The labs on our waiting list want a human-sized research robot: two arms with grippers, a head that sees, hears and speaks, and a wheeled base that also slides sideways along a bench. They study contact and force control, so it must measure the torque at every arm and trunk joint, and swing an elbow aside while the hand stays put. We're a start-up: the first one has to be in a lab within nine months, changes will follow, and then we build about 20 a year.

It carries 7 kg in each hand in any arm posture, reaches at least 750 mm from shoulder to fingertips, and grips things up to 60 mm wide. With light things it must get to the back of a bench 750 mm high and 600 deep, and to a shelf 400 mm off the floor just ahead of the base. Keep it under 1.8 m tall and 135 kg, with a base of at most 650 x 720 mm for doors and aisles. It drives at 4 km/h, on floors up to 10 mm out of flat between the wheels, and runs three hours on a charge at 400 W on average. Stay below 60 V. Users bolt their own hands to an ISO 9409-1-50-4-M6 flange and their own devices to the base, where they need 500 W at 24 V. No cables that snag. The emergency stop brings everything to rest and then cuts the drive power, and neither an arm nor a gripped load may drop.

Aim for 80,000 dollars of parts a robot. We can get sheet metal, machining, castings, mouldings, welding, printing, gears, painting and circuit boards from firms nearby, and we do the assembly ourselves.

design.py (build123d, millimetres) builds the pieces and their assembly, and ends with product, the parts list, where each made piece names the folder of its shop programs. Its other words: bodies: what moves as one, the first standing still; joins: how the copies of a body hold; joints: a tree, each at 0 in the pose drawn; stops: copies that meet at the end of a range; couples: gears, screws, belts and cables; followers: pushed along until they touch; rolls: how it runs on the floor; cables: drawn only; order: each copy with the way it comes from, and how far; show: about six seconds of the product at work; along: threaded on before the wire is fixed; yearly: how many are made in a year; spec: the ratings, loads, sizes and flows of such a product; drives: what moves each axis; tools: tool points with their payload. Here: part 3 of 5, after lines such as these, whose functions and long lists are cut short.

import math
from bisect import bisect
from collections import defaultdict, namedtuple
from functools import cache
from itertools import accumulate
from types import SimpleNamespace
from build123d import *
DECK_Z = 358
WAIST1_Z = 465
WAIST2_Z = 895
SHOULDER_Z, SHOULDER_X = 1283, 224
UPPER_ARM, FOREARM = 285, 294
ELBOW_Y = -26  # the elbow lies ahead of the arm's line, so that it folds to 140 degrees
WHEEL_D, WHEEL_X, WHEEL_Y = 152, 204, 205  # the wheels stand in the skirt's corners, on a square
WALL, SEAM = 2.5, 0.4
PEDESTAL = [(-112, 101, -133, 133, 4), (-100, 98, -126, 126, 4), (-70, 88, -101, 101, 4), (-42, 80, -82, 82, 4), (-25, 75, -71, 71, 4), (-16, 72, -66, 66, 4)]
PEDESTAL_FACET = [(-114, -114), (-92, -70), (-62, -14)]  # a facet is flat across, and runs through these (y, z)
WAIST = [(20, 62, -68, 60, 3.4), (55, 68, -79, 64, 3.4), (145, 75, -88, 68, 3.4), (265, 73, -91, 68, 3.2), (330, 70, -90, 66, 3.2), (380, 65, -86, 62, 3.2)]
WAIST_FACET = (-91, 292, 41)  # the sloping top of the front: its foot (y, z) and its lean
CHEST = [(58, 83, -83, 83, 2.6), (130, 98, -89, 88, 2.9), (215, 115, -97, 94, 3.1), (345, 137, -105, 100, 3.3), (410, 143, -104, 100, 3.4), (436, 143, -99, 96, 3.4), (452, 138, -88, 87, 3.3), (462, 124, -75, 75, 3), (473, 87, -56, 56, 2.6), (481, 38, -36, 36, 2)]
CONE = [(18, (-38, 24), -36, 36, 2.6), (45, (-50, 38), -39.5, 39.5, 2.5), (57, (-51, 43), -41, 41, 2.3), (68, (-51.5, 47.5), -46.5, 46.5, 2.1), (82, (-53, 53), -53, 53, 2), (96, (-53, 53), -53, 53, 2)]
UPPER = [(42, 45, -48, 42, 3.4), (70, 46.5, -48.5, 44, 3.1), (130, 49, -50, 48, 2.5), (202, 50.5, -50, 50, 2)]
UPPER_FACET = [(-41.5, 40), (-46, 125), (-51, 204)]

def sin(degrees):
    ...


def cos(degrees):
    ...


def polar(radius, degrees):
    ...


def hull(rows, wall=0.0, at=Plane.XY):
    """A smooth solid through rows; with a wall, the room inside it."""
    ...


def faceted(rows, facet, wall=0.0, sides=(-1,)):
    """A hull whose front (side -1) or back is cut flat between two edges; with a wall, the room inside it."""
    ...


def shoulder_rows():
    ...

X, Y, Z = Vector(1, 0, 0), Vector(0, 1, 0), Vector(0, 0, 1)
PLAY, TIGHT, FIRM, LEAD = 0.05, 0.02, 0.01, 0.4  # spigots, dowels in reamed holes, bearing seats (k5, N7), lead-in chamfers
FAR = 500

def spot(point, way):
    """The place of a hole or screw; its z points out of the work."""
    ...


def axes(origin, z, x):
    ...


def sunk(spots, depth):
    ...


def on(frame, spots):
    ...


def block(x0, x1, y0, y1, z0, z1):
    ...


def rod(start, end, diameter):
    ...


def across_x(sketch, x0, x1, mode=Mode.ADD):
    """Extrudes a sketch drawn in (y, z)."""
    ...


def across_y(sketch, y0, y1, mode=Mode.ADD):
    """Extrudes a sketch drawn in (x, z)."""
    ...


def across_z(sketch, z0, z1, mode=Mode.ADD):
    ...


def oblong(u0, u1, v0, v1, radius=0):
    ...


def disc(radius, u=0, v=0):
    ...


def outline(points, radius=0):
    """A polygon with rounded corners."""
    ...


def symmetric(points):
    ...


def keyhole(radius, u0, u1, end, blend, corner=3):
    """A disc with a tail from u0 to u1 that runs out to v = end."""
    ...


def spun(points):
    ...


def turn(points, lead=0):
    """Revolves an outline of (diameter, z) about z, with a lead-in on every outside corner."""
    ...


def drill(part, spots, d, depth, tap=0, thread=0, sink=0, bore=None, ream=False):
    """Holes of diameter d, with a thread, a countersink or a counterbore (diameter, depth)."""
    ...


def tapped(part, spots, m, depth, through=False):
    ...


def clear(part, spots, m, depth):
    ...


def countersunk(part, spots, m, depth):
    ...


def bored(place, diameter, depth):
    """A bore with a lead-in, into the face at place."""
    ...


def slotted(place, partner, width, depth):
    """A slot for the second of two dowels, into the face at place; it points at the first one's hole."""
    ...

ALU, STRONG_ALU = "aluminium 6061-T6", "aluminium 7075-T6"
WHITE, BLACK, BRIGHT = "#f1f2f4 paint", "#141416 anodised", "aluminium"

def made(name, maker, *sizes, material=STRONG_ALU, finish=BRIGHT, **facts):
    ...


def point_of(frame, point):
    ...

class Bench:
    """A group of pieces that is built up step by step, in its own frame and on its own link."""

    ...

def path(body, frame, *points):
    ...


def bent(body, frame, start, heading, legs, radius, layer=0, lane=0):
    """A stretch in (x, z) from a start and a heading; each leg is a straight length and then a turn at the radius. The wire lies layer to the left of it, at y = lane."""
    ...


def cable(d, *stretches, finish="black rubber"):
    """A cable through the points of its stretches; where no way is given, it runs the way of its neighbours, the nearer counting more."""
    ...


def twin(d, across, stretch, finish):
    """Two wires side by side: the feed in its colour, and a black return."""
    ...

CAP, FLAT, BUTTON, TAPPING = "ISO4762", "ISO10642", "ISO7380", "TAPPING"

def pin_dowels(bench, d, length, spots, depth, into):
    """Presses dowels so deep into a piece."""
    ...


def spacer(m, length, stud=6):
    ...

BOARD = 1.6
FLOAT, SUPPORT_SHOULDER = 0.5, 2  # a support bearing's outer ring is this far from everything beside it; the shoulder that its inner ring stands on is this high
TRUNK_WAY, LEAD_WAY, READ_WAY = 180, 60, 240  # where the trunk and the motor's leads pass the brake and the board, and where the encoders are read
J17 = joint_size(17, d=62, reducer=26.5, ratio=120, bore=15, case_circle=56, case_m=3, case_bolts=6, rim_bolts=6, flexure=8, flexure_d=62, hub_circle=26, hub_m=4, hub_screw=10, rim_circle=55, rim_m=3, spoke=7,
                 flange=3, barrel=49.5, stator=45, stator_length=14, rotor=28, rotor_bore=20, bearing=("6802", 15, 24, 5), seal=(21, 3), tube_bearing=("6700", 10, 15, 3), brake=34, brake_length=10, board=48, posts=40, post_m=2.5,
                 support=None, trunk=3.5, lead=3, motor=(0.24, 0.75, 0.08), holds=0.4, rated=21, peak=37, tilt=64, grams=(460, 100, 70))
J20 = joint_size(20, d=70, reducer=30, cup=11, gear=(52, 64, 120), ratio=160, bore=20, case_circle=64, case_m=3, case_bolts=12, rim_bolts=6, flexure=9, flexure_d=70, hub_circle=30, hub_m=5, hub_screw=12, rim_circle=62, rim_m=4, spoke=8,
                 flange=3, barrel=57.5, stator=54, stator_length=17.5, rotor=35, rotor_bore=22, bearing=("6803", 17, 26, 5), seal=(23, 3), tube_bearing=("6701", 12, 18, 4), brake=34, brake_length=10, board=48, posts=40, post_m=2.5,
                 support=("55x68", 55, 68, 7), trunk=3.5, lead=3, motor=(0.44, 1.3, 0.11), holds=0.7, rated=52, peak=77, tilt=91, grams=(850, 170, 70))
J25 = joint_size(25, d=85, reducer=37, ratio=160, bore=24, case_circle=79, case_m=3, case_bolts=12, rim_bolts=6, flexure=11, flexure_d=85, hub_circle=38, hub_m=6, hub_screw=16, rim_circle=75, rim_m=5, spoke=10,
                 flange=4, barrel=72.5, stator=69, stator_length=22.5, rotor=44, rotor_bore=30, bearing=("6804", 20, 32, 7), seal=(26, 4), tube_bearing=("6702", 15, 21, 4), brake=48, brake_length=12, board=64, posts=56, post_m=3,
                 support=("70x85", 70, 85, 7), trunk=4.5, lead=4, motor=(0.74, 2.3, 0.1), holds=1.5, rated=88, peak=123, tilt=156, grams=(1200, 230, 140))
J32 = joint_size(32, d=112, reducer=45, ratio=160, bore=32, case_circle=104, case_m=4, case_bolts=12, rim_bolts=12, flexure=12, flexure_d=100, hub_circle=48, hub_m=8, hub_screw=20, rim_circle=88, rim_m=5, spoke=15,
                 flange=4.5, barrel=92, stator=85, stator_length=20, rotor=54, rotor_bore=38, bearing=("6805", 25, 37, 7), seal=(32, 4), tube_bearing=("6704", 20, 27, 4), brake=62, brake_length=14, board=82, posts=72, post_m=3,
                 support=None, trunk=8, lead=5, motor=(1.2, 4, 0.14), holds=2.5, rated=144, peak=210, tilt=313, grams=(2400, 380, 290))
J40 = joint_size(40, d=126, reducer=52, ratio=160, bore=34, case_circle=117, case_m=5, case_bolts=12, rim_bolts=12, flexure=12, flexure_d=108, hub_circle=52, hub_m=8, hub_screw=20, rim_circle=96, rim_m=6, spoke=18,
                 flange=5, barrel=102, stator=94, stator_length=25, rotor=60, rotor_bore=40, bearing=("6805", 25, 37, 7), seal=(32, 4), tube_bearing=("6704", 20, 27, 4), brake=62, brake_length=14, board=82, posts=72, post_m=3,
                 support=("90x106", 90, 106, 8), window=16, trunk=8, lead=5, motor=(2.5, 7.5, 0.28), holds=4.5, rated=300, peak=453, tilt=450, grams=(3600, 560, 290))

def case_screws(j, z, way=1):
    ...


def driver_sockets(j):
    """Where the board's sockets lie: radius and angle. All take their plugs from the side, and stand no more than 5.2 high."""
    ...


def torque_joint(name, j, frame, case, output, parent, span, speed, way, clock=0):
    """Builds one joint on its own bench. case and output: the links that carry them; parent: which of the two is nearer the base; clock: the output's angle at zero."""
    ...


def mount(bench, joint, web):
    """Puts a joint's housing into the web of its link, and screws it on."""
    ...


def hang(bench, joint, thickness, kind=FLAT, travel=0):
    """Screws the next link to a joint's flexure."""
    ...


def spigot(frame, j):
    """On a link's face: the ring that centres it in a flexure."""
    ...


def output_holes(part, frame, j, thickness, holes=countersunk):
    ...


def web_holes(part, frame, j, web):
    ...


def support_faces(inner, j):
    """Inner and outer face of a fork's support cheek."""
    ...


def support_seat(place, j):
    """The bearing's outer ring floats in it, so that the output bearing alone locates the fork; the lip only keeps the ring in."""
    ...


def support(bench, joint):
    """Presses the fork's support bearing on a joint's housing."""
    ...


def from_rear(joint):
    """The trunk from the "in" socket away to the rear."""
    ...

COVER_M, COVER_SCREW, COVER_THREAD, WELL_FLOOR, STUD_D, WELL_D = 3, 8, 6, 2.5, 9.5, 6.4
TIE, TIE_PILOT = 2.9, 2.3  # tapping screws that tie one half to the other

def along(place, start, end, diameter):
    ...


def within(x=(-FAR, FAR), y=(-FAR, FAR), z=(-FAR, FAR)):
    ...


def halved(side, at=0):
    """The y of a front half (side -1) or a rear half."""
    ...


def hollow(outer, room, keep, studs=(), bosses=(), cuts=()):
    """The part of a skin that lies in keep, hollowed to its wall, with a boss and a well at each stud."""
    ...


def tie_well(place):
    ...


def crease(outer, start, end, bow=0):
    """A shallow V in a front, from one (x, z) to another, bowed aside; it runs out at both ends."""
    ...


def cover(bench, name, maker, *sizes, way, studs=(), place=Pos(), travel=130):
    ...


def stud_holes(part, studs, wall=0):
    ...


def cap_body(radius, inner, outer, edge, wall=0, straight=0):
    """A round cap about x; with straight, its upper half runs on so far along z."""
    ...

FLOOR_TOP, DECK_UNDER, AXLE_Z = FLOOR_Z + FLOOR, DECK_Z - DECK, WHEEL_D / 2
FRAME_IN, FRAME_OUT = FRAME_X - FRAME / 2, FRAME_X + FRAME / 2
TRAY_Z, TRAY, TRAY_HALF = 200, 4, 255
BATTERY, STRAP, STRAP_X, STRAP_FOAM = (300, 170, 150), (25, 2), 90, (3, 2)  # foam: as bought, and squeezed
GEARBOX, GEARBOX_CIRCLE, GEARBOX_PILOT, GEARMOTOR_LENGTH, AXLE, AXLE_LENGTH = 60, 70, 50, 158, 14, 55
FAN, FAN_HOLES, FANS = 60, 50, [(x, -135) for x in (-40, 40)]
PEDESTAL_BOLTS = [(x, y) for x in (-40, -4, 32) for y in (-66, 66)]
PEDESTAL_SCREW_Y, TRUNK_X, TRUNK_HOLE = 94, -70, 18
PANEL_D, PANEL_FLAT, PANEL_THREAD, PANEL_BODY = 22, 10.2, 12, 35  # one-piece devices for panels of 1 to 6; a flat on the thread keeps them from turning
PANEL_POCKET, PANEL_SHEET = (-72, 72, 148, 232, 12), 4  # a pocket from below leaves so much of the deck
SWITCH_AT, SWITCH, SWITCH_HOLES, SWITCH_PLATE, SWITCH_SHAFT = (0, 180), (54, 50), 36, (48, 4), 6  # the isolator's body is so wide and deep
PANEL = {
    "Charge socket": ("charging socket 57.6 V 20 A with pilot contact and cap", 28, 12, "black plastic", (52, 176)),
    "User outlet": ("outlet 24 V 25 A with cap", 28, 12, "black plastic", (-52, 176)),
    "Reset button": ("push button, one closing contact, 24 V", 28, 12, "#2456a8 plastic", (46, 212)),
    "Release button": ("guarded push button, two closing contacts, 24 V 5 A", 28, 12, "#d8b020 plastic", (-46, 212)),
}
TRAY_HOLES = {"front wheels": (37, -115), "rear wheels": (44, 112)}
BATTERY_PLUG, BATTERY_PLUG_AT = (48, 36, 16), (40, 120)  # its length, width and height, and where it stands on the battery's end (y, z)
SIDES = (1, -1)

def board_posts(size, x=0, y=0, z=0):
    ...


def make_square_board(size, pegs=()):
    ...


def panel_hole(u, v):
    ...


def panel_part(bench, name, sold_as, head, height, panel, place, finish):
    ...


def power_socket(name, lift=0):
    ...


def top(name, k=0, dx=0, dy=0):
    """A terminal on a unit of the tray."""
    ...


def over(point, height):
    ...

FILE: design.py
def wire_base():
    def lead(d, *points, end=None, finish="black rubber"):
        cable(d, path("base", Pos(), *points), *([end] if end else []), finish=finish)

    def hop(d, start, end, height, finish="black rubber"):
        way = Vector(end[0] - start[0], end[1] - start[1])
        radius = min(3.3 * d, way.length / 2 - 0.5)
        height = max(height, start[2] + radius + 1, end[2] + radius + 1)
        cable(d, bent("base", axes(start, Z, way), (0, 0), 90, [(height - start[2] - radius, -90), (way.length - 2 * radius, -90), (height - end[2] - radius, 0)], radius), finish=finish)

    def under(d, start, name, dx=0, finish="black rubber", level=282, dy=0):
        """From a unit, under the rear beam, up to a part in the deck."""
        (x, y), z = (PANEL[name][-1], DECK_Z - PANEL_BODY) if name in PANEL else (SWITCH_AT, DECK_Z - PANEL_SHEET - SWITCH[1])
        way, radius = Vector(x + dx - start[0], y + dy - start[1]), 3 * d + 1
        frame, rise, run = axes(start, Z, way), level - start[2] - radius, way.length - 2 * radius
        cable(d, bent("base", frame, (0, 0), 90, [(rise, -90), (run, 90), (z - level - radius, 0)], radius), finish=finish)

    red, yellow, blue = "red plastic", "yellow plastic", "blue plastic"
    x, (y, z) = BATTERY[0] / 2 - 20 + BATTERY_PLUG[0], BATTERY_PLUG_AT
    for dy, end, finish in ((8, top("Main fuse", dx=22), red), (-8, top("Return bar", dx=28), "black rubber")):  # a loop outside the frame lets the plug be pulled
        lead(6, (x, y + dy, FLOOR_TOP + z), (x + 26, y + dy, FLOOR_TOP + z + 10), (x + 34, y + dy, 215), (x + 14, y + 2 * dy + 15, 270), (FRAME_IN - 8, y + 2 * dy + 28, 282 + dy / 2), over(end, 262 + dy / 2), end, finish=finish)
    hop(6, top("Return bar", dx=14), power_socket("in"), 284)
    hop(4, top("Return bar"), top("Logic converter", dx=20), 292)
    hop(5, top("Return bar", dx=-28), top("Outlet converter", dx=60, dy=-20), 268)
    under(5, top("Return bar", dx=-14), "Charge socket", -3, level=272, dy=-4)
    under(6, top("Main fuse", dx=-22), "Main switch", 15, red, 264, dy=15)
    under(6, top("Contactor", 0, -10, 10), "Main switch", 15, red, 281, dy=-15)
    under(5, top("Charge guard", dx=-16), "Charge socket", 4, red, 278)
    hop(5, top("Charge guard", dx=22), top("Main fuse", dx=-14), 258, red)
    under(2, top("Safety relay", dx=-20, dy=-16), "Charge socket", -2, yellow, 290, dy=5)  # the pilot contact
    under(5, top("Outlet converter", dx=60, dy=20), "User outlet")
    hop(6, top("Contactor", 0, 10, -12), top("Contactor", 1, -10, 14), 290, red)
    hop(6, top("Contactor", 1, 10, -10), power_socket("in", 2), 296, red)
    for dx, end in ((-22, top("Contactor", 1, -10, 0)), (22, top("Contactor", 1, 10, 0))):
        hop(2, top("Precharge unit", dx=dx), end, 286, red)
    hop(5, top("Contactor", 0, -10, 0), top("Outlet converter", dx=60, dy=-42), 290, red)
    hop(4, top("Contactor", 0, -10, -10), top("Logic converter", dx=40), 282, red)
    hop(4, top("Logic converter", dx=-20), power_socket("logic"), 262)
    hop(4, power_socket("shunt"), top("Shunt regulator", dx=40), 293)
    hop(4, power_socket("stop"), top("Safety relay", dx=44), 292, yellow)
    for k in (0, 1):
        hop(3, top("Safety relay", dx=24 * k - 12), top("Contactor", k, dy=16), 290, yellow)  # coil and mirror contact
    hop(2.5, top("Safety relay", dx=28), top("Precharge unit"), 286, yellow)
    for dx, finish in ((-1.5, yellow), (1.5, "black plastic")):
        under(2, top("Safety relay", dx=-26, dy=dx), "Reset button", 0, finish, 290, dx)
        under(2.5, point_of(Pos(dx, 0, 0), power_socket("release")), "Release button", dx, finish, 286)
    hop(3, top("Control computer", dx=66), top("Safety relay", dx=4, dy=-16), 294, blue)  # the waist's and the wheels' CAN lines, to which the relay listens
    hop(4, power_socket("computer"), top("Control computer", dx=60, dy=-30), 290)
    start, end = top("Logic converter", dx=-45), top("Graphics computer", dx=80, dy=-60)
    lead(4, start, over(start, 255), (40, -135, 280), (34, -100, 292), (28, -70, 304), over(end, 294), end)
    hop(4, top("Control computer", dx=-40, dy=44), top("Graphics computer", dx=-35, dy=-60), 294, blue)
    for name, (x, y), side in (("front left", TRAY_HOLES["front wheels"], 1), ("front right", TRAY_HOLES["front wheels"], -1), ("rear left", TRAY_HOLES["rear wheels"], 1), ("rear right", TRAY_HOLES["rear wheels"], -1)):
        way, x, start = math.copysign(1, y), x + 3.5 * side, power_socket(name)
        motor = path("base" if y < 0 else "rocker", Pos(), (side * 50, way * WHEEL_Y, AXLE_Z + 55), (side * 50, way * WHEEL_Y, AXLE_Z + GEARBOX / 2))
        lead(5, start, over(start, 245), ((start[0] + x) / 2 - 8 * (y > 0), (start[1] + y) / 2, 272), (x, y, 235), (x, y, TRAY_Z - 2), (x, y + way * 14, 186), end=motor)
    for x, y in FANS:
        (hx, hy), start = TRAY_HOLES["front wheels"], power_socket("fans")
        twin(1.2, X, path("base", Pos(), start, over(start, 254), (hx + 4, hy - 6, 245), (hx, hy - 5.5, TRAY_Z - 2), (x / 2, -130, 150), (x, y + 29, 75), (x, y + 29, FLOOR_TOP + 15)), red)


# ---------------------------------------------------------------- waist, about a pitch axis; what the covers hide
WAIST_SPAN = WAIST2_Z - WAIST1_Z
WAIST_DRUM_R, WAIST_BAND, WAIST_CAP = 67, 44, (67, 45, 76, 20)  # cap: radius, rim, face, edge radius
WAIST_FACE, WAIST_WEB, WAIST_CHEEK, WAIST_GROOVE = -62, 12, 9, 5.7
WAIST_JOINT = axes((WAIST_FACE, 0, 0), X, -Z)
WAIST_IDLER = WAIST_FACE + J40.support_z - FLOAT  # the support cheek's inner face
WAIST_TAIL, WAIST_FOOT, WAIST_CHANNEL, DADO = 38, (69, 87), 11, 2
LINK_TUBE, LINK_END, LUG_END, LUG_SCREWS, WAIST_NECK = (80, 60, 5), 78, 128, (92, 116), 40
LINK_CABLE_X, LINK_CABLE_WAY, GLUE_LINE, WAIST_DOWEL_DEPTH = 26, 14, 0.2, 9.5
WAIST_STUD_Z = (67, 285)
PEDESTAL_WELL, WAIST_NOTCH = 12, (5, 200)  # the scoops on the pedestal's seam; how far the notch over the waist's facet bows, and its radius
CHEST_BOTTOM = 66
WIRE_LANE, WIRE_LAYERS, WIRE_BEND = 2.7, (-2.4, 0, 2.7), 11  # the waist's nine wires lie three by three; their middle line bends at this radius

# name: diameter, finish, where it starts, layer, lane. Those of the first layer plug into each driver board; the others run past the boards, side by side.
WAIST_WIRES = {
    "waist feed": (2, "red plastic", power_socket("waist"), 0, -1),
    "waist return": (2, "black plastic", power_socket("waist"), 0, 0),
    "waist bus": (1.8, "grey plastic", power_socket("waist"), 0, 1),
    "trunk": (2.7, "yellow plastic", power_socket("trunk"), 1, -1),
    "return": (2.6, "black plastic", power_socket("chest"), 1, 0),
    "feed": (2.6, "red plastic", power_socket("chest"), 1, 1),
    "fieldbus": (2.5, "blue plastic", top("Control computer", dx=40, dy=44), 2, -1),
    "Ethernet": (2.5, "blue plastic", top("Graphics computer", dx=60, dy=-45), 2, 0),
    "USB": (2.5, "blue plastic", top("Graphics computer", dx=70, dy=-30), 2, 1),
}


def waist_cheek_faces(side):
    """Inner and outer face of the driven cheek (side -1) or the support cheek."""
    return (WAIST_FACE, WAIST_FACE - WAIST_CHEEK) if side < 0 else support_faces(WAIST_IDLER, J40)


def waist_foot_screws(side, x=None):
    x = waist_cheek_faces(side)[1] if x is None else x
    return [spot((x, k * (15 if side < 0 else 26), sum(WAIST_FOOT) / 2), X * side) for k in SIDES]


def waist_dowels(x=WAIST_FACE - DADO):
    """With the dado, they carry the driven cheek's torque."""
    return [spot((x, k * 30, sum(WAIST_FOOT) / 2), -X) for k in SIDES]


def waist_cap_studs(side):
    return [spot((waist_cheek_faces(side)[1], y, 55), X * side) for y in (-27, 27)]


def lug_screws(y):
    return [spot((0, side * y, z), Y * side) for side in SIDES for z in LUG_SCREWS]


def waist_studs(side):
    return [spot((0, side * WAIST_NECK, WAIST_STUD_Z[0]), Y * side), spot((0, side * LINK_TUBE[1] / 2, WAIST_STUD_Z[1]), Y * side)]


def make_waist_drum():
    j, (width, depth, wall) = J40, LINK_TUBE
    lug_x, lug_y, web = width / 2 - wall - GLUE_LINE, depth / 2 - wall - GLUE_LINE, WAIST_FACE + j.mount
    with BuildPart() as drum:
        across_x(keyhole(WAIST_DRUM_R, -WAIST_NECK, WAIST_NECK, LINK_END, 12), -WAIST_BAND, WAIST_BAND)
        add(block(-lug_x, lug_x, -lug_y, lug_y, LINK_END, LUG_END))
        across_x(disc(j.d / 2 + 0.7), -WAIST_BAND, web, Mode.SUBTRACT)
        across_x(disc(j.d / 2 + 0.7), web + WAIST_WEB, WAIST_BAND, Mode.SUBTRACT)
        bored(spot((web, 0, 0), -X), j.barrel + PLAY, WAIST_WEB)
        web_holes(drum, WAIST_JOINT, j, WAIST_WEB)
        tapped(drum, lug_screws(lug_y), 8, 14)
        stud_holes(drum, [waist_studs(side)[0] for side in SIDES])
        end, way = j.barrel / 2 + 4, LINK_CABLE_WAY / 2
        drill(drum, [spot((LINK_CABLE_X, 0, LUG_END), Z)], LINK_CABLE_WAY, LUG_END - end)
        add(Pos(LINK_CABLE_X, 0, end) * spun([(0, -0.5 - 0.36 * way), (way, -0.5), (way, 0), (0, 0)]), mode=Mode.SUBTRACT)  # the drill's point nicks the web
    return drum.part


def waist_link_screws():
    lower = lug_screws(LINK_TUBE[1] / 2)
    return lower + on(Pos(0, 0, WAIST_SPAN) * Rot(180, 0, 0), lower)


def make_waist_link():
    width, depth, wall = LINK_TUBE
    with BuildPart() as tube:
        across_z(oblong(-width / 2, width / 2, -depth / 2, depth / 2), LINK_END, WAIST_SPAN - LINK_END)
        across_z(oblong(wall - width / 2, width / 2 - wall, wall - depth / 2, depth / 2 - wall), 0, WAIST_SPAN, Mode.SUBTRACT)
        clear(tube, waist_link_screws(), 8, wall)
        stud_holes(tube, [waist_studs(side)[1] for side in SIDES], wall)
    return tube.part


def make_waist_cheek(side):
    (inner, outer), (low, high) = waist_cheek_faces(side), WAIST_FOOT
    with BuildPart() as cheek:
        across_x(keyhole(J40.flexure_d / 2 + 1 if side < 0 else J40.support[2] / 2 + 5, -WAIST_TAIL, WAIST_TAIL, high + 5, 15), *sorted((inner, outer)))
        across_x(oblong(-FAR, FAR, low - PLAY / 2, high + PLAY / 2), *sorted((inner, inner + side * DADO)), Mode.SUBTRACT)
        if side < 0:
            spigot(WAIST_JOINT, J40)
            across_x(disc(12), outer, inner, Mode.SUBTRACT)
            across_x(oblong(-5.5, 5.5, low - 9, low + WAIST_CHANNEL, 5.4), outer, inner, Mode.SUBTRACT)
            across_x(oblong(-5.5, 5.5, 0, FAR), outer, outer + WAIST_GROOVE, Mode.SUBTRACT)
            output_holes(cheek, WAIST_JOINT, J40, WAIST_CHEEK)
            drill(cheek, waist_dowels(outer), 8 + TIGHT, WAIST_CHEEK - DADO, ream=True)
        else:
            support_seat(spot((inner, 0, 0), -X), J40)
        countersunk(cheek, waist_foot_screws(side), 8, abs(outer - inner) - DADO)
        stud_holes(cheek, waist_cap_studs(side), abs(outer - inner))
    return cheek.part


def waist_foot_holes(part):
    tapped(part, waist_foot_screws(-1, WAIST_FACE - DADO) + waist_foot_screws(1, WAIST_IDLER + DADO), 8, 15)
    drill(part, waist_dowels(), 8 - TIGHT, WAIST_DOWEL_DEPTH + 2, ream=True)


def pedestal_bolts(z):
    return [spot((x, y, z), -Z) for x, y in PEDESTAL_BOLTS]


def make_pedestal_foot():
    """Drawn as the cheeks are, with the deck at +z."""
    low, high = WAIST_FOOT
    with BuildPart() as foot:
        across_z(oblong(WAIST_FACE - DADO, WAIST_IDLER + DADO, -45, 45, 4), low, high)
        across_z(oblong(WAIST_FACE + 1, WAIST_IDLER - 1, -80, 80, 12), high, WAIST1_Z - DECK_Z)
        clear(foot, pedestal_bolts(high), 8, WAIST1_Z - DECK_Z - high)
        waist_foot_holes(foot)
    return foot.part


YAW_JOINT = Pos(0, 0, WAIST_FOOT[1])


def make_waist_foot():
    low, high = WAIST_FOOT
    with BuildPart() as foot:
        across_z(oblong(WAIST_FACE - DADO, WAIST_IDLER + DADO, -J32.flexure_d / 2, J32.flexure_d / 2, 12), low, high)
        spigot(YAW_JOINT, J32)
        across_z(disc(11), low, high, Mode.SUBTRACT)
        across_z(oblong(-FAR, 0, -5.5, 5.5), low, low + WAIST_CHANNEL, Mode.SUBTRACT)
        output_holes(foot, YAW_JOINT, J32, high - low)
        waist_foot_holes(foot)
    return foot.part


def make_waist_cap(side):
    turned = Rot(0, 0, 90 - 90 * side)
    notch = block(0, 72, -WAIST_TAIL - 1, WAIST_TAIL + 1, CHEST_BOTTOM - 5, FAR)
    with BuildPart() as cap:
        hollow(*(turned * cap_body(*WAIST_CAP, wall, CHEST_BOTTOM - 1) for wall in (0, WALL)), within(), waist_cap_studs(side), cuts=[turned * notch, turned * block(0, 74, -5.5, 5.5, 60, FAR)])
    return cap.part


def pedestal_studs():
    return [spot((0, side * PEDESTAL_SCREW_Y, DECK_Z - WAIST1_Z), Z) for side in SIDES]


def make_pedestal_cover():
    deck, (radius, inner, outer, edge) = DECK_Z - WAIST1_Z, WAIST_CAP
    cheek = Rot(180, 0, 0) * cap_body(radius + 0.5, inner - 0.5, outer + 0.5, edge, straight=CHEST_BOTTOM)
    arch = block(-inner, inner, -FAR, FAR, -60, 0) - rod((0, -FAR, -91), (0, FAR, -91), 132)
    feet = [block(-8, 8, *sorted((side * 87, side * FAR)), deck - 5, deck + 8) for side in SIDES] + [along(s, 0, 150, PEDESTAL_WELL + 2 * WALL) for s in pedestal_studs()]
    with BuildPart() as half:
        hollow(*(faceted(PEDESTAL, PEDESTAL_FACET, wall, SIDES) for wall in (0, WALL)), within(x=(SEAM / 2, FAR), z=(deck, -24)), pedestal_studs(), feet, [along(s, WELL_FLOOR, 150, PEDESTAL_WELL) for s in pedestal_studs()])
        for cut in (cheek, arch, block(-FAR, outer - edge, -radius - 0.6, radius + 0.6, -CHEST_BOTTOM, 0)):
            add(cut, mode=Mode.SUBTRACT)
    return half.part


@cache
def waist_hull(wall):
    y, z, lean = WAIST_FACET
    normal = Vector(0, cos(lean), -sin(lean))
    return hull(WAIST, wall) & Solid.make_box(2 * FAR, 2 * FAR, 2 * FAR, Plane(Vector(0, y, z) + normal * wall, x_dir=X, z_dir=normal).shift_origin(Vector(-FAR, y, z) + normal * wall - normal.cross(X) * FAR))


def make_waist_cover(side):
    ends = [rod((-FAR, 0, z), (FAR, 0, z), 2 * WAIST_DRUM_R + gap) for z, gap in ((0, 10), (WAIST_SPAN, 9))]
    (bow, radius), reach = WAIST_NOTCH, WAIST_NECK + 3
    notch = block(-WAIST_BAND - 1, WAIST_BAND + 1, -FAR, reach, WAIST_SPAN - 83 - bow * (side < 0) / math.tan(math.radians(WAIST_FACET[2])), FAR) & rod((0, radius - reach - bow, 0), (0, radius - reach - bow, FAR), 2 * radius)
    with BuildPart() as half:
        hollow(waist_hull(0), waist_hull(WALL), within(y=halved(side), z=(31, WAIST[-1][0] - 8)), waist_studs(side), cuts=ends + [notch])
    return half.part


# ---------------------------------------------------------------- chest, about the upper waist axis; what the covers hide
ARM_Z = SHOULDER_Z - WAIST2_Z
ARM_FACE = SHOULDER_X - 76
RING, RING_HALF, CHEST_PLATE = 12, 59, 6
RING_WIDTH = {J25.size: 50, J32.size: RING_HALF}  # half of it, along the chest plates
NECK_PLATE, NECK_PLATE_TOP = 8, 425
HUB, HUB_Z, HUB_SPACER = (110, 124), 270, 6
HUB_PLACE = axes((0, RING_HALF + CHEST_PLATE + HUB_SPACER, HUB_Z), Y, -X)
HUB_SOCKETS = {"feed": (-30, -50), "trunk": (0, -54), "left arm": (-33, 54), "right arm": (33, 54), "neck": (-8, 54), "stop": (10, 54), "fieldbus": (20, -57), "Ethernet": (36, -57), "left tool": (-51, 33), "right tool": (51, 33)}  # all take their plugs from the board's edge
PEGS = {"left arm": (2.35, 1.75), "right arm": (2.35, 1.75), "neck": (0, 1.75), "stop": (0, 1.75), "trunk": (5.35, -0.35)}  # Micro-Fit 3.0 sockets, from their middles
HUB_PEGS = sorted({(HUB_SOCKETS[name][0] + side * x, HUB_SOCKETS[name][1] + y) for name, (x, y) in PEGS.items() for side in SIDES})
HUB_PORTS = {"digital in": (-28, 19), "digital out": (28, 19), "analogue in": (-28, -17), "analogue out": (28, -17), "Ethernet 1": (0, 14), "Ethernet 2": (0, -12)}
HEADER_HOLE, JACK_HOLE, COLLAR = (10, 21.5), (16.4, 16.8), (1.2, 5)  # round a 2 x 5 box header and an RJ45 jack; a header's collar: its wall and height
PORT_WELL, PORT_FLOOR = (38, 34), 84  # half the well's width and height, and the y of its floor's inside
VENTS = [(-40, 40, z, z + 3, 1.4) for start in (140, 398) for z in range(start, start + 25, 8)]  # below and above the hub board
STOP_Z, STOP_PANEL = 368, (96, 101)
CHEST_STUD = (68, 407)
CHEST_CREASES = [((116, 430), (96, 429)), ((95, 428), (40, 106)), ((95, 221), (80, 210)), ((79, 208), (60, 131)), ((62, 129), (78, 129))]
PRINT_TILT = 40  # a chest cover fits the printer only on the slant


def ring_frames():
    """The joints that the chest holds, and their frames."""
    return [(J32, YAW_JOINT)] + [(J25, axes((side * ARM_FACE, 0, ARM_Z), -X * side, Z)) for side in SIDES]


def ring_screws(j, y):
    return [spot((k * (RING_WIDTH[j.size] - 10), side * y, j.mount + RING / 2), Y * side) for side in SIDES for k in SIDES]


def ring_dowels(j, y):
    return [spot((x, side * y, j.mount + RING / 2), Y * side) for side in SIDES for x in (-26, 26)]


def ring_studs():
    return [spot((side * RING_WIDTH[J32.size], -26, J32.mount + RING / 2), X * side) for side in SIDES]


def neck_plate_screws(y):
    return [spot((x, side * y, NECK_PLATE_TOP - NECK_PLATE / 2), Y * side) for side in SIDES for x in (-17, 17)]


def chest_plate_screws(side):
    y = RING_HALF + CHEST_PLATE
    facing = lambda spots: [s for s in spots if s.position.Y * side > 0]
    return facing([s for j, frame in ring_frames() for s in on(frame, ring_screws(j, y))]), facing(neck_plate_screws(y))


def chest_studs(side):
    y = side * (RING_HALF + CHEST_PLATE)
    upper = [spot((k * CHEST_STUD[0], y, CHEST_STUD[1]), Y * side) for k in SIDES]
    return upper + (on(YAW_JOINT, ring_studs()) if side < 0 else [spot((k * 46, y, 188), Y) for k in SIDES])


def make_joint_ring(j):
    half = RING_WIDTH[j.size]
    with BuildPart() as plate:
        across_z(oblong(-half, half, -RING_HALF, RING_HALF, 3), j.mount, j.mount + RING)
        bored(spot((0, 0, j.mount), -Z), j.barrel + PLAY, RING)
        web_holes(plate, Pos(), j, RING)
        tapped(plate, ring_screws(j, RING_HALF), 5, 11.5)
        drill(plate, ring_dowels(j, RING_HALF), 5 - TIGHT, 8, ream=True)
        if j is J32:
            stud_holes(plate, ring_studs())
        else:  # with the chest's covers off, lifting eyes go in here, far above the centre of mass
            tapped(plate, [spot((half, 0, j.mount + RING / 2), X)], 8, half - j.barrel / 2 + 0.3, through=True)
    return plate.part


def make_chest_plate(side):
    y0, y1 = sorted((side * RING_HALF, side * (RING_HALF + CHEST_PLATE)))
    bottom, wide, low, high = WAIST_FOOT[1] + J32.mount - 2, ARM_FACE - J25.mount + 2, RING_WIDTH[J32.size] - 0.5, RING_WIDTH[J25.size]
    rings, neck = chest_plate_screws(side)
    dowels = [[s for s in on(frame, ring_dowels(j, RING_HALF + CHEST_PLATE)) if s.position.Y * side > 0] for j, frame in ring_frames()]
    with BuildPart() as plate:
        across_y(outline(symmetric([(low, bottom), (low, bottom + 20), (wide, ARM_Z - high), (wide, ARM_Z + high)]), 7), y0, y1)
        across_y(outline(symmetric([(30, 188), (36, 300)]), 12), y0, y1, Mode.SUBTRACT)
        across_y(oblong(-54, 54, 325, 405, 16), y0, y1, Mode.SUBTRACT)
        for first, second in dowels:  # a reamed hole places each ring, and a slot keeps it from turning
            slotted(second, first, 5 + PLAY, CHEST_PLATE)
        clear(plate, rings, 5, CHEST_PLATE)
        clear(plate, neck, 4, CHEST_PLATE)
        drill(plate, [first for first, _ in dowels], 5 + TIGHT, CHEST_PLATE, ream=True)
        stud_holes(plate, [s for s in chest_studs(side) if s.position.Y * side > RING_HALF], CHEST_PLATE)
        if side > 0:
            tapped(plate, on(HUB_PLACE, board_posts(HUB, z=-HUB_SPACER)), 3, CHEST_PLATE, through=True)
    return plate.part


def make_chest_cover(side):
    outer, room = chest_hull(0), chest_hull(WALL)
    openings = [rod((-FAR, 0, ARM_Z), (FAR, 0, ARM_Z), 2 * CONE[-1][3] + 3), rod((0, 0, 440), (0, 0, FAR), 62)]
    wide, tall = PORT_WELL
    well = lambda wall: oblong(-wide - wall, wide + wall, HUB_Z - tall - wall, HUB_Z + tall + wall, 5 + wall)
    panel = [rod((0, STOP_PANEL[0], STOP_Z), (0, FAR, STOP_Z), 46), Solid.extrude((Plane.XZ.offset(-PORT_FLOOR) * well(WALL)).face(), Y * 50)] * (side > 0)
    with BuildPart() as half:
        hollow(outer, room, within(y=halved(side), z=(CHEST_BOTTOM, FAR)), chest_studs(side), panel, openings)
        if side < 0:
            add([crease(outer, *((k * x, z) for x, z in line)) for line in CHEST_CREASES for k in SIDES], mode=Mode.SUBTRACT)
        else:
            across_y(disc(22, 0, STOP_Z), STOP_PANEL[0] + 1, STOP_PANEL[1])
            across_y(panel_hole(0, STOP_Z), 0, FAR, Mode.SUBTRACT)
            across_y(well(0), PORT_FLOOR + WALL, FAR, Mode.SUBTRACT)  # the well's floor shuts the hub board in, and only the ports look through it
            for name, (x, y) in HUB_PORTS.items():
                width, height = JACK_HOLE if "Ethernet" in name else HEADER_HOLE
                hole = lambda wall: Pos(-x, HUB_Z + y) * oblong(-width / 2 - wall, width / 2 + wall, -height / 2 - wall, height / 2 + wall, 0.5 + wall)
                if "Ethernet" not in name:
                    across_y(hole(COLLAR[0]), PORT_FLOOR - COLLAR[1], PORT_FLOOR)
                across_y(hole(0), PORT_FLOOR - COLLAR[1], PORT_FLOOR + WALL, Mode.SUBTRACT)
            for vent in VENTS:
                across_y(oblong(*vent), 0, FAR, Mode.SUBTRACT)
    with BuildPart() as slanted:
        add(Rot(PRINT_TILT, 0, 0) * half.part)
    return slanted.part


@cache
def chest_hull(wall):
    return hull(CHEST, wall)


def hub_socket(name, lift=0):
    return point_of(HUB_PLACE, (*HUB_SOCKETS[name], BOARD + 4 + lift))


def waist_fork(bench, joint, frame):
    """Closes a waist fork: the driven cheek is on; the support cheek goes over its bearing."""
    work = bench.at(frame, joint.output)
    work.screws(FLAT, 8, 20, waist_foot_screws(-1))
    work.fit(made("Waist support cheek", make_waist_cheek, 1), X, travel=60)
    work.screws(FLAT, 8, 20, waist_foot_screws(1))


def wire_waist(lower, upper, yaw):
    """Every wire keeps three diameters' radius: in the forks' grooves, over the boards, out of the housings' windows and up the link."""
    j, high = J40, Pos(0, 0, WAIST2_Z)
    groove, channel = WAIST_FACE - WAIST_CHEEK + WAIST_GROOVE - 3.8, WAIST_FOOT[0] + 4.5
    board, notch, mouth = j.board_z + BOARD, j.board / 2 - 3.4, 17  # the wires twist in a central tube from so far behind the output face
    for name, (d, finish, start, layer, lane) in WAIST_WIRES.items():
        off, y, row = WIRE_LAYERS[layer], lane * WIRE_LANE, (2 * lane + layer - 1.5) * WIRE_LANE
        radius, level = (8.8, board + 3.8) if layer else (6.6, board + 2)

        def fork(body, frame, side, *legs):
            """From a pitch joint's tube along the driven cheek's groove."""
            return bent(body, frame, (WAIST_FACE + mouth, 0), 180, [(WAIST_FACE + mouth - groove - WIRE_BEND, -90), *legs], WIRE_BEND, off, side * y)

        def to_socket(joint, side):
            """From a joint's tube to its "out" socket."""
            (reach, angle), z = driver_sockets(joint.j)["out"], joint.j.board_z + BOARD + 2
            return bent(joint.case, joint.frame * Rot(0, 0, angle), (4, z - radius - 15), 90, [(15, -90), (reach - 7 - radius, 0)], radius, lane=side * lane * 2.1)

        def through(joint, side):
            """From a pitch joint's tube over its board, or to and from the board's sockets, and on into the link."""
            frame, aside = joint.frame * Rot(0, 0, TRUNK_WAY), side * (y - row) * bool(layer)
            down = bent(joint.case, frame * axes((notch + off, side * y, 0), Z, (radius, aside, 0)), (-radius, level), 0, [(0, -90)], radius)
            away = bent(joint.case, frame, (notch, j.support_z - 0.5), -90, [(0, 85), (0, -85), (0, 90), (70, 0)], WIRE_BEND, off, side * y)
            return (bent(joint.case, frame, (1.5, level - radius - 15), 90, [(15, -90)], radius, lane=side * row) if layer else to_socket(joint, -side)), down + away

        foot = fork("base", Pos(0, 0, WAIST1_Z) * Rot(180, 0, 0), -1, (WAIST1_Z - DECK_UNDER + 6 - WIRE_BEND, -90), (30, 0))[::-1]
        start = point_of(Pos(0, y * (layer < 2 and name != "trunk"), 0), start)
        rise = [over(start, 272), (40, 0.55 * start[1] + y, 312 - off)] if layer < 2 else [over(start, start[2] + 10), (start[0] / 2 + 2 * y, 0.6 * start[1], 316)]
        (enter, leave), (go_on, arrive) = through(lower, -1), through(upper, 1)
        head = fork("waist fork", high, 1, (channel - 2 * WIRE_BEND, -90), (-groove - 2 * WIRE_BEND, 90), (WAIST_FOOT[1] + mouth - channel - WIRE_BEND, 0))
        base = path("base", Pos(), start, *rise) + foot + enter
        if not layer:
            for way in (base, leave + arrive[::-1], go_on[::-1] + head + to_socket(yaw, 1)):
                cable(d, way, finish=finish)
            continue
        above = WAIST_FOOT[1] + J32.board_z
        if name == "USB":  # it joins the neck's cable
            end = path("chest", high, (-2 * off, y, above - 15), (-2 * off, y, above + 25), (0, 10, 330), (0, 8, 390), (0, 2, 410))
        else:
            x, v, z = hub_socket("feed" if name == "return" else name)
            x += {"feed": 1.5, "return": -1.5}.get(name, 0)
            end = (bent("chest", high * Rot(0, 0, 90), (0, above - 15), 90, [(22, -110), (4, 0)], WIRE_BEND + 2, -y, off)
                   + bent("chest", high * axes((x, v, 0), Z, Vector(0.7 * x, v - 50)), (0, z), -90, [(z - 205, -110)], 9)[::-1])
        cable(d, base, leave, arrive[::-1], go_on[::-1], head, end, finish=finish)


def build_trunk(robot):
    low, high = Pos(0, 0, WAIST1_Z), Pos(0, 0, WAIST2_Z)
    flipped = Rot(180, 0, 0)
    link = Bench("waist link", "waist link", low)
    tube = link.fit(made("Waist link", make_waist_link, material=ALU, finish=BLACK))
    joints = []
    for name, drum, fork, output, parent, span in (("waist 1", low, low * flipped, "base", "base", (-50, 40)), ("waist 2", high * flipped, high, "waist fork", "waist link", (-45, 85))):
        link.at(drum).fit(made("Waist drum", make_waist_drum, finish=BLACK), -Z, glue=tube)  # epoxy fills the extruded tube's play
        joint = torque_joint(name, J40, drum * WAIST_JOINT, "waist link", output, parent, span, 50, X, clock=180)
        mount(link, joint, WAIST_WEB)
        support(link, joint)
        link.at(fork, output).fit(made("Waist driven cheek", make_waist_cheek, -1), -X)
        hang(link, joint, WAIST_CHEEK)
        joints.append(joint)
    link.screws(CAP, 8, 16, waist_link_screws())

    foot = robot.at(low * flipped)
    pin_dowels(foot, 8, 16, waist_dowels(), WAIST_DOWEL_DEPTH, foot.fit(made("Pedestal foot", make_pedestal_foot, material=ALU), -Z))
    foot.screws(CAP, 8, 30, pedestal_bolts(WAIST_FOOT[1]))
    robot.take(link, -X, 250)
    waist_fork(robot, joints[0], low * flipped)

    chest = Bench("chest frame", "chest", high)
    rings = []
    yaw = torque_joint("waist 3", J32, high * YAW_JOINT, "chest", "waist fork", "waist fork", (-120, 120), 120, Z)
    shoulders = [torque_joint(f"{arm} arm 1", J25, high * frame, "chest", f"{arm} shoulder", "chest", (-120, 120), 100, -X, clock=90 * side) for arm, side, (_, frame) in zip(("left", "right"), SIDES, ring_frames()[1:])]
    for joint in (yaw, *shoulders):
        rings.append(Bench(f"{joint.bench.name} in its ring", "chest", joint.frame))
        pin_dowels(rings[-1], 5, 12, ring_dowels(joint.j, RING_HALF), 6.2, rings[-1].fit(made("Yaw ring" if joint is yaw else "Joint ring", make_joint_ring, joint.j)))
        mount(rings[-1], joint, RING)
    foot = rings[0].at(high, "waist fork")
    pin_dowels(foot, 8, 16, waist_dowels(), WAIST_DOWEL_DEPTH, foot.fit(made("Waist foot", make_waist_foot), -Z))
    hang(rings[0], yaw, WAIST_FOOT[1] - WAIST_FOOT[0])
    neck_plate = neck_drive(high)
    chest.fit(made("Chest plate rear", make_chest_plate, 1))
    for group in (*rings, neck_plate):
        chest.take(group, -Y)
    chest.fit(made("Chest plate front", make_chest_plate, -1), -Y)
    for side in SIDES:
        for m, spots in zip((5, 4), chest_plate_screws(side)):
            chest.screws(CAP, m, 16 if m == 5 else 14, spots)
    hub = chest.at(high * HUB_PLACE)
    hub.fit_all(spacer(3, HUB_SPACER), board_posts(HUB, z=-HUB_SPACER))
    hub.fit(made("Hub board", make_square_board, HUB, HUB_PEGS, material="FR4", finish="green"))
    hub.screws(CAP, 3, 6, board_posts(HUB, z=BOARD))
    robot.take(chest, X, 300)
    waist_fork(robot, joints[1], high)

    wire_waist(*joints, yaw)
    for joint, name, side in zip(shoulders, ("left", "right"), SIDES):
        (x, y, z), (u, v, w) = hub_socket(f"{name} arm"), hub_socket(f"{name} tool")
        cable(J25.trunk, path("chest", high, (x, y, z), (x, y, z + 20), (x, 62, z + 30), (x * 0.8, 35, 356), (side * 24, 8, 358)), from_rear(joint)[::-1])
        cable(2, path("chest", high, (u, v, w), (u + side * 10, v, w + 4), (u + side * 6, v, z + 10), (x + side * 4, y, z + 20), (x + side * 3.5, 62, z + 30), (x * 0.8 + side * 3.5, 35, 356), (side * 27.5, 8, 358)), from_rear(joint)[::-1], finish="grey plastic")
    x, y, z = hub_socket("stop")
    twin(1.8, X, path("chest", high, (x, y, z), (x, y, z + 18), (x, 60, z + 26), (x / 2, 48, 358), (0, 54, STOP_Z), (0, STOP_PANEL[1] - PANEL_BODY, STOP_Z)), "yellow plastic")
    return shoulders


def dress_trunk(robot):
    low, high = Pos(0, 0, WAIST1_Z), Pos(0, 0, WAIST2_Z)
    for frame, body in ((low * Rot(180, 0, 0), "base"), (high, "waist fork")):
        for side, name in zip((-1, 1), ("driven", "support")):
            cover(robot.at(frame, body), f"Waist cap {name}", make_waist_cap, side, way=X * side, studs=waist_cap_studs(side), travel=60)
    for side in SIDES:
        cover(robot.at(low), "Pedestal cover", make_pedestal_cover, way=X * side, place=Rot(0, 0, 90 - 90 * side))
    robot.at(low).screws(BUTTON, COVER_M, COVER_SCREW, sunk(pedestal_studs(), -WELL_FLOOR), 70)
    upright = Rot(-PRINT_TILT, 0, 0)
    for side, name in zip((-1, 1), ("front", "rear")):
        cover(robot.at(low, "waist link"), f"Waist cover {name}", make_waist_cover, side, way=Y * side, studs=waist_studs(side))
        half = Bench(f"chest cover {name}", "chest", high)
        cover(half, f"Chest cover {name}", make_chest_cover, side, way=Y * side, place=upright)
        chest = robot.at(high, "chest")
        if side > 0:
            panel_part(half, "Stop button", "emergency stop button, two opening contacts, 24 V", 40, 28, STOP_PANEL[1] - STOP_PANEL[0], axes((0, STOP_PANEL[1], STOP_Z), Y, X), "red plastic")
            chest.take(half, Y)
        else:
            chest.step(half.steps[0]["put"], -Y)
        chest.screws(BUTTON, COVER_M, COVER_SCREW, sunk(chest_studs(side), -WELL_FLOOR), 60)


# ---------------------------------------------------------------- shoulder, about its centre, with +x outward; what the covers hide
ARM1_FACE = axes((ARM_FACE - SHOULDER_X, 0, 0), -X, Y)
CARRIER_FLANGE, CARRIER_R, CARRIER_WEB, CARRIER_STEM = 8, 43.5, 14, 27
FORK_FRONT, FORK_PLATE, FORK_TAIL, FORK_FOOT, FORK_HALF = -50, 7, 26, (-64, -52), 45
ARM_DOWEL, ARM_DOWEL_PLAY, FORK_DOWEL_X = (6, 12), 0.01, 20.5  # two dowels carry the torque from each driven cheek, at shoulder and elbow: pressed into the link, and a close slide in the cheek
ARM2_JOINT = axes((0, FORK_FRONT, 0), Y, X)
ARM3_JOINT = axes((0, 0, FORK_FOOT[0]), -Z, Y)
CARRIER_Y = (FORK_FRONT + J25.mount, FORK_FRONT + J25.mount + CARRIER_WEB)
FORK_REAR = FORK_FRONT + J25.support_z - FLOAT
CARRIER_CABLE_X, CONE_TIES = -52, [(-58, z) for z in (-17, 17)]
SHOULDER_DRUM_R, SHOULDER_DRUM_HALF, SHOULDER_END = 49, 41, -87
SHOULDER_STUDS = {-1: [(17, 38), (-40, 11.5)], 1: [(-17, -43), (17, -43)]}
SHOULDER_TIE = (-44, -76)
SHOULDER_NOTCH = [(FAR, -51), (-34, -51), (-70, -79), (-70, FAR), (FAR, FAR)]  # between the cheeks
SHOULDER_CREASE = ((-34, -45), (1, -80), 4)


def fork_faces(side):
    """Inner and outer face of the driven plate (side -1) or the support plate."""
    return (FORK_FRONT, FORK_FRONT - FORK_PLATE) if side < 0 else support_faces(FORK_REAR, J25)


def fork_foot_screws(side, y=-FORK_FRONT):
    return [spot((x, side * y, sum(FORK_FOOT) / 2), Y * side) for x in (-10, 10)]


def fork_dowels(y):
    return [spot((side * FORK_DOWEL_X, -y, sum(FORK_FOOT) / 2), -Y) for side in SIDES]


def shoulder_studs(side, hand=1):
    return [spot((hand * x, fork_faces(side)[1], z), Y * side) for x, z in SHOULDER_STUDS[side]]


def cone_ties(y):
    return [spot((x, y, z), Y) for x, z in CONE_TIES]


def make_shoulder_carrier():
    face = ARM1_FACE.position.X
    with BuildPart() as carrier:
        across_x(disc(CARRIER_R), face, face + CARRIER_FLANGE)
        across_y(Rot(0, 0, 90) * keyhole(J25.d / 2 + 1.5, -CARRIER_STEM, CARRIER_STEM, -face - 1, 10.5, 0), *CARRIER_Y)
        for side in SIDES:
            root, blend = face + CARRIER_FLANGE, 8.5
            across_y(oblong(root, root + blend, *sorted((0, side * (CARRIER_STEM + blend)))) - disc(blend, root + blend, side * (CARRIER_STEM + blend)), *CARRIER_Y)
        spigot(ARM1_FACE, J25)
        across_x(disc(7), face, face + CARRIER_FLANGE, Mode.SUBTRACT)
        bored(spot((0, CARRIER_Y[0], 0), -Y), J25.barrel + PLAY, CARRIER_WEB)
        output_holes(carrier, ARM1_FACE, J25, CARRIER_FLANGE)
        web_holes(carrier, ARM2_JOINT, J25, CARRIER_WEB)
        drill(carrier, [spot((CARRIER_CABLE_X, CARRIER_Y[1], 0), Y)], 9, CARRIER_WEB)
        clear(carrier, cone_ties(CARRIER_Y[1]), 3, CARRIER_WEB)
    return carrier.part


def make_fork_plate(side):
    """The tail is cranked inward, under the tapering cover."""
    (inner, outer), (low, high), end = fork_faces(side), FORK_FOOT, FORK_FOOT[0] - 3
    crank = sorted((side * (FORK_HALF - DADO), side * -FORK_FRONT))
    with BuildPart() as plate:
        across_y(keyhole(45 if side < 0 else 46, -FORK_TAIL, FORK_TAIL, high + 0.2, 6.5, 4), *sorted((inner, outer)))
        across_y(oblong(-FORK_TAIL, FORK_TAIL, end, -30, 2.5) - disc(45.5), *crank)
        across_y(oblong(-FAR, FAR, low - PLAY / 2, high + PLAY / 2), *sorted((0, side * FORK_HALF)), Mode.SUBTRACT)
        if side < 0:
            spigot(ARM2_JOINT, J25)
            across_y(disc(8), outer, inner, Mode.SUBTRACT)
            across_y(oblong(-3.5, 3.5, high - 7, high + 5, 3.4), outer, 0, Mode.SUBTRACT)
            output_holes(plate, ARM2_JOINT, J25, FORK_PLATE)
            drill(plate, fork_dowels(-FORK_FRONT), ARM_DOWEL[0] + ARM_DOWEL_PLAY, -FORK_FRONT - FORK_HALF, ream=True)
        else:
            support_seat(spot((0, inner, 0), -Y), J25)
        countersunk(plate, fork_foot_screws(side), 5, -FORK_FRONT - FORK_HALF)
        studs = shoulder_studs(side) + shoulder_studs(side, -1) * (side < 0)
        stud_holes(plate, studs, abs(outer - inner) if side < 0 else 0)
    return plate.part

def make_fork_foot():
    low, high = FORK_FOOT
    with BuildSketch() as plan:
        Circle(J20.d / 2 + 1.5)
        Rectangle(2 * FORK_TAIL, 2 * FORK_HALF)
        fillet([v for v in plan.vertices() if abs(v.Y) < FORK_HALF - 1], 6.5)
    with BuildPart() as foot:
        across_z(plan.sketch, low, high)
        spigot(ARM3_JOINT, J20)
        across_z(disc(7), low, high, Mode.SUBTRACT)
        across_z(oblong(-3.5, 3.5, -FAR, 0), high - 7, high, Mode.SUBTRACT)
        output_holes(foot, ARM3_JOINT, J20, high - low)
        tapped(foot, fork_foot_screws(-1, FORK_HALF) + fork_foot_screws(1, FORK_HALF), 5, 12.5)
        drill(foot, fork_dowels(FORK_HALF), ARM_DOWEL[0] - TIGHT, 9, ream=True)
    return foot.part


@cache
def cone_hull(wall):
    drum = rod((0, -SHOULDER_DRUM_HALF - wall, 0), (0, SHOULDER_DRUM_HALF + wall, 0), 2 * (SHOULDER_DRUM_R - wall))
    return hull(CONE, wall, Plane((0, 0, 0), x_dir=-Z, z_dir=-X)) + drum


def make_cone_cover(side, hand):
    """The shoulder carrier's cover; screws from the rear draw both halves against the web."""
    face, ties = ARM1_FACE.position.X, cone_ties(CARRIER_Y[side > 0])
    bosses = [along(s, 0, side * 60, 9) for s in ties]
    with BuildPart() as half:
        hollow(cone_hull(0), cone_hull(WALL), within(x=(3 - CONE[-1][0], FAR), y=halved(side)), bosses=bosses, cuts=[tie_well(s) for s in ties] * (side > 0))
        across_x(disc(CARRIER_R + 0.3), face - 1, face + CARRIER_FLANGE + 0.5, Mode.SUBTRACT)
        if side < 0:
            add([along(s, 0, -10, 8) for s in ties])
            drill(half, ties, TIE_PILOT, 12)
        if hand < 0:
            mirror(about=Plane.YZ, mode=Mode.REPLACE)
    return half.part


@cache
def shoulder_hull(wall):
    notch = outline([(x, z - wall) for x, z in SHOULDER_NOTCH]).face()
    half = SHOULDER_DRUM_HALF + 1 + 0.8 * wall
    return hull(shoulder_rows(), wall) - Solid.extrude(Plane.XZ.offset(-half) * notch, -Y * 2 * half)


def make_shoulder_cover(side, hand):
    tie, reach = spot((SHOULDER_TIE[0], -6, SHOULDER_TIE[1]), -Y), -FORK_FRONT - 4
    ways = [rod((0, -reach, 0), (0, reach, 0), 2 * SHOULDER_DRUM_R + 1), block(-38, 38, -reach, reach, -60, -20)]
    ways += [rod((0, 0, 0), (0, fork_faces(1)[1] + 0.3, 0), 92.6) & within(x=(-FAR, -30))] * (side > 0)  # room for the rear plate's rim
    with BuildPart() as half:
        hollow(shoulder_hull(0), shoulder_hull(WALL), within(y=halved(side), z=(SHOULDER_END, FAR)), shoulder_studs(side), [along(tie, -60, 60, 9)], ways + [tie_well(tie * Pos(0, 0, -5))] * (side < 0))
        if side < 0:
            add(crease(hull(shoulder_rows()), *SHOULDER_CREASE), mode=Mode.SUBTRACT)
        else:
            drill(half, [tie * Pos(0, 0, -6)], TIE_PILOT, 13)
        if hand < 0:
            mirror(about=Plane.YZ, mode=Mode.REPLACE)
    return half.part


# ---------------------------------------------------------------- upper arm and forearm, on the arm's line at the elbow's height; what the covers hide
ARM3_Z = UPPER_ARM + FORK_FOOT[0]
UPPER_TUBE, UPPER_BORE, UPPER_WEB, UPPER_STEP = (76, 80), 70.6, 8, 110
ELBOW_R, ELBOW_BAND, ELBOW_TOP, ELBOW_SEAT, ELBOW_SPIGOT, ELBOW_CAP = 50, 33, 47.5, 52, 18, (51, 34, 60, 16)
ELBOW_FACE, ELBOW_WEB, ELBOW_CHEEK, ELBOW_CHEEK_R, ELBOW_TAIL, ELBOW_TAIL_END = -46, 8, 6, 45, 11, -94
FORE_SEAT, FORE_STEP, FORE_STUD_Z, TAIL_SCREWS, TAIL_DOWELS = 35, -82, -109, (-67, -79), (-57.5, -88.5)  # the cheeks' tails lie in grooves of the forearm's tube, whose floors are so far from its axis
ELBOW_CRANK, ELBOW_NOTCH = (36.5, -22), (29, -24)  # the driven cheek's crank: its inner radius and its top; the notch for the cable: its radius and angle
ELBOW = Pos(0, ELBOW_Y, 0)
ELBOW_JOINT = ELBOW * axes((ELBOW_FACE, 0, 0), X, -Z)
ELBOW_IDLER = ELBOW_FACE + J20.support_z - FLOAT
ELBOW_CABLE = (23, ELBOW_Y + 10)
FORE_TOP, FORE_TUBE, FORE_WEB, FORE_FLATS, ARM5_Z = -52, (78, 76), 12, 27.5, -158
ARM5_JOINT = axes((0, 0, ARM5_Z), Z, Y)
ARM_SPLIT = 6  # the front halves reach so far round, to take screws at the sides


def radial(diameter, z, *angles):
    return [spot((*polar(diameter / 2, a), z), polar(1, a)) for a in angles]


def spigot_screws(diameter):
    return radial(diameter, ELBOW_SEAT + ELBOW_SPIGOT / 2, 60, 120, 240, 300)


def upper_studs(side):
    return radial(UPPER_TUBE[1], 140, 0, 180) if side < 0 else radial(UPPER_TUBE[1], 120, 90) + radial(UPPER_TUBE[1], 148, 90)


def fore_studs(side):
    return radial(FORE_TUBE[1], FORE_STUD_Z, 90 * side) + (radial(FORE_TUBE[1], FORE_STUD_Z, 0, 180) if side < 0 else radial(FORE_TUBE[0], -66, 90))


def elbow_faces(side):
    return (ELBOW_FACE, ELBOW_FACE - ELBOW_CHEEK) if side < 0 else support_faces(ELBOW_IDLER, J20)


def tail_screws(side, x=FORE_SEAT + ELBOW_CHEEK):
    return [spot((side * x, 0, z), X * side) for z in TAIL_SCREWS]


def tail_dowels(x):
    return [spot((-x, 0, z), -X) for z in TAIL_DOWELS]


def elbow_studs(side):
    return [spot((elbow_faces(side)[1], ELBOW_Y + y, z), X * side) for y, z in (polar(39.5, 45), polar(39.5, 225))]


def make_upper_tube():
    top, (thin, thick) = ARM3_Z - J20.mount, UPPER_TUBE
    with BuildPart() as tube:
        turn([(UPPER_BORE, ELBOW_SEAT), (thin, ELBOW_SEAT), (thin, UPPER_STEP), (thick, UPPER_STEP), (thick, top), (J20.barrel + PLAY, top), (J20.barrel + PLAY, top - UPPER_WEB), (UPPER_BORE, top - UPPER_WEB)], LEAD)
        clear(tube, on(Pos(0, 0, UPPER_ARM) * ARM3_JOINT, case_screws(J20, J20.mount, -1)), J20.case_m, UPPER_WEB)
        countersunk(tube, spigot_screws(thin), 4, (thin - UPPER_BORE) / 2 + 0.2)
        stud_holes(tube, upper_studs(-1) + upper_studs(1), (thick - UPPER_BORE) / 2 + 0.1)
    return tube.part


def make_elbow_drum():
    web, back, top = ELBOW_FACE + J20.mount, UPPER_TUBE[0] / 2 - ELBOW_Y, ELBOW_SEAT + ELBOW_SPIGOT
    tangent = math.degrees(math.atan2(ELBOW_TOP, back) - math.acos(ELBOW_R / math.hypot(ELBOW_TOP, back)))
    with BuildSketch() as side, Locations((ELBOW_Y, 0)):
        Circle(ELBOW_R)
        Polygon((0, 0), polar(ELBOW_R, tangent), (back, ELBOW_TOP), (0, ELBOW_TOP), align=None)
        add(oblong(-FAR, FAR, ELBOW_TOP, FAR), mode=Mode.SUBTRACT)
    with BuildPart() as drum:
        across_x(side.sketch, -ELBOW_BAND, ELBOW_BAND)
        for diameter, height in ((UPPER_TUBE[0] - 1, ELBOW_SEAT), (UPPER_BORE - PLAY, top)):
            across_z(disc(diameter / 2) & oblong(-ELBOW_BAND, ELBOW_BAND, -FAR, FAR), ELBOW_TOP, height)
        across_z(disc(23), ELBOW_TOP, top, Mode.SUBTRACT)
        across_x(disc(ELBOW_R - 5, ELBOW_Y), -ELBOW_BAND, web, Mode.SUBTRACT)
        across_x(disc(ELBOW_R - 8, ELBOW_Y), web + ELBOW_WEB, ELBOW_BAND, Mode.SUBTRACT)
        bored(spot((web, ELBOW_Y, 0), -X), J20.barrel + PLAY, ELBOW_WEB)
        web_holes(drum, ELBOW_JOINT, J20, ELBOW_WEB)
        tapped(drum, spigot_screws(UPPER_BORE - PLAY), 4, 8.5)
        drill(drum, [spot((*ELBOW_CABLE, top), Z)], 8, top - ELBOW_R + 11)
    return drum.part


def make_elbow_cheek(side):
    """The tail is cranked inward, under the forearm's cover."""
    (inner, outer), crank = elbow_faces(side), FORE_SEAT + ELBOW_CHEEK
    with BuildPart() as cheek:
        across_x(disc(ELBOW_CHEEK_R, ELBOW_Y), *sorted((inner, outer)))
        if side < 0:
            (radius, top), (notch, angle) = ELBOW_CRANK, ELBOW_NOTCH
            tail = (Pos(ELBOW_Y, 0) * keyhole(ELBOW_CHEEK_R, -ELBOW_Y - ELBOW_TAIL, ELBOW_TAIL - ELBOW_Y, ELBOW_TAIL_END, 6.5) & oblong(-FAR, ELBOW_TAIL, -FAR, top)) - disc(radius, ELBOW_Y)
            across_x(tail, -crank, -FORE_SEAT)
            across_x(tail & disc(ELBOW_CHEEK_R, ELBOW_Y), inner, -crank)
            spigot(ELBOW_JOINT, J20)
            across_x(disc(7, ELBOW_Y) + Pos(ELBOW_Y, 0) * Rot(0, 0, angle) * oblong(notch, FAR, -2.7, 2.7, 2.65), outer, inner, Mode.SUBTRACT)
            output_holes(cheek, ELBOW_JOINT, J20, ELBOW_CHEEK)
            drill(cheek, tail_dowels(crank), ARM_DOWEL[0] + ARM_DOWEL_PLAY, ELBOW_CHEEK, ream=True)
        else:
            tail = oblong(-ELBOW_TAIL, ELBOW_TAIL, ELBOW_TAIL_END, -10, 3) - disc(37.5, ELBOW_Y)
            across_x(tail, FORE_SEAT, crank)
            across_x(tail & disc(ELBOW_CHEEK_R, ELBOW_Y), crank, inner)
            support_seat(spot((inner, ELBOW_Y, 0), -X), J20)
        countersunk(cheek, tail_screws(side), 5, ELBOW_CHEEK)
        upper, lower = elbow_studs(side)
        stud_holes(cheek, [upper], abs(outer - inner))
        stud_holes(cheek, [lower], 0 if side < 0 else abs(outer - inner))
    return cheek.part


def make_elbow_cap(side):
    turned = ELBOW * Rot(0, 0, 90 - 90 * side)
    notch = block(*sorted((0, side * 46.5)), -ELBOW_TAIL - 2, ELBOW_TAIL + 11, -FAR, -15)
    with BuildPart() as cap:
        hollow(*(turned * cap_body(*ELBOW_CAP, wall) for wall in (0, WALL)), within(), elbow_studs(side), cuts=[notch])
    return cap.part


def make_fore_tube():
    bottom, (thick, thin), step = ARM5_Z + J17.mount, FORE_TUBE, FORE_STEP
    with BuildSketch() as pocket:
        Circle(J17.d / 2 + 0.5)
        Rectangle(2 * FORE_FLATS, FAR, mode=Mode.INTERSECT)
        fillet(pocket.vertices().filter_by(lambda v: abs(v.X) > FORE_FLATS - 1e-6), 8.5)
    with BuildPart() as tube:
        turn([(J17.barrel + PLAY, bottom), (thin, bottom), (thin, step), (thick, step), (thick, FORE_TOP), (2 * FORE_FLATS - 1, FORE_TOP), (2 * FORE_FLATS - 1, bottom + FORE_WEB), (J17.barrel + PLAY, bottom + FORE_WEB)], LEAD)
        across_z(pocket.sketch, bottom + FORE_WEB, FORE_TOP, Mode.SUBTRACT)
        for side in SIDES:
            across_x(oblong(-ELBOW_TAIL - PLAY / 2, ELBOW_TAIL + PLAY / 2, ELBOW_TAIL_END - 2, 0, 5.2), *sorted((side * FORE_SEAT, side * FAR)), Mode.SUBTRACT)
        clear(tube, on(ARM5_JOINT, case_screws(J17, J17.mount, -1)), J17.case_m, FORE_WEB)
        tapped(tube, tail_screws(-1, FORE_SEAT) + tail_screws(1, FORE_SEAT), 5, FORE_SEAT - FORE_FLATS, through=True)
        drill(tube, tail_dowels(FORE_SEAT), ARM_DOWEL[0] - TIGHT, FORE_SEAT - FORE_FLATS, ream=True)
        stud_holes(tube, fore_studs(-1) + fore_studs(1)[:1])
        stud_holes(tube, fore_studs(1)[1:], 7.6)
    return tube.part


def make_upper_cover(side):
    round_elbow = rod((-FAR, ELBOW_Y, 0), (FAR, ELBOW_Y, 0), 2 * ELBOW_CAP[0] + 1.2)
    with BuildPart() as half:
        hollow(faceted(UPPER, UPPER_FACET), faceted(UPPER, UPPER_FACET, WALL), within(y=halved(side, ARM_SPLIT), z=(ELBOW_TOP + 0.5, UPPER_ARM + SHOULDER_END - 0.6)), upper_studs(side), cuts=[round_elbow])
    return half.part
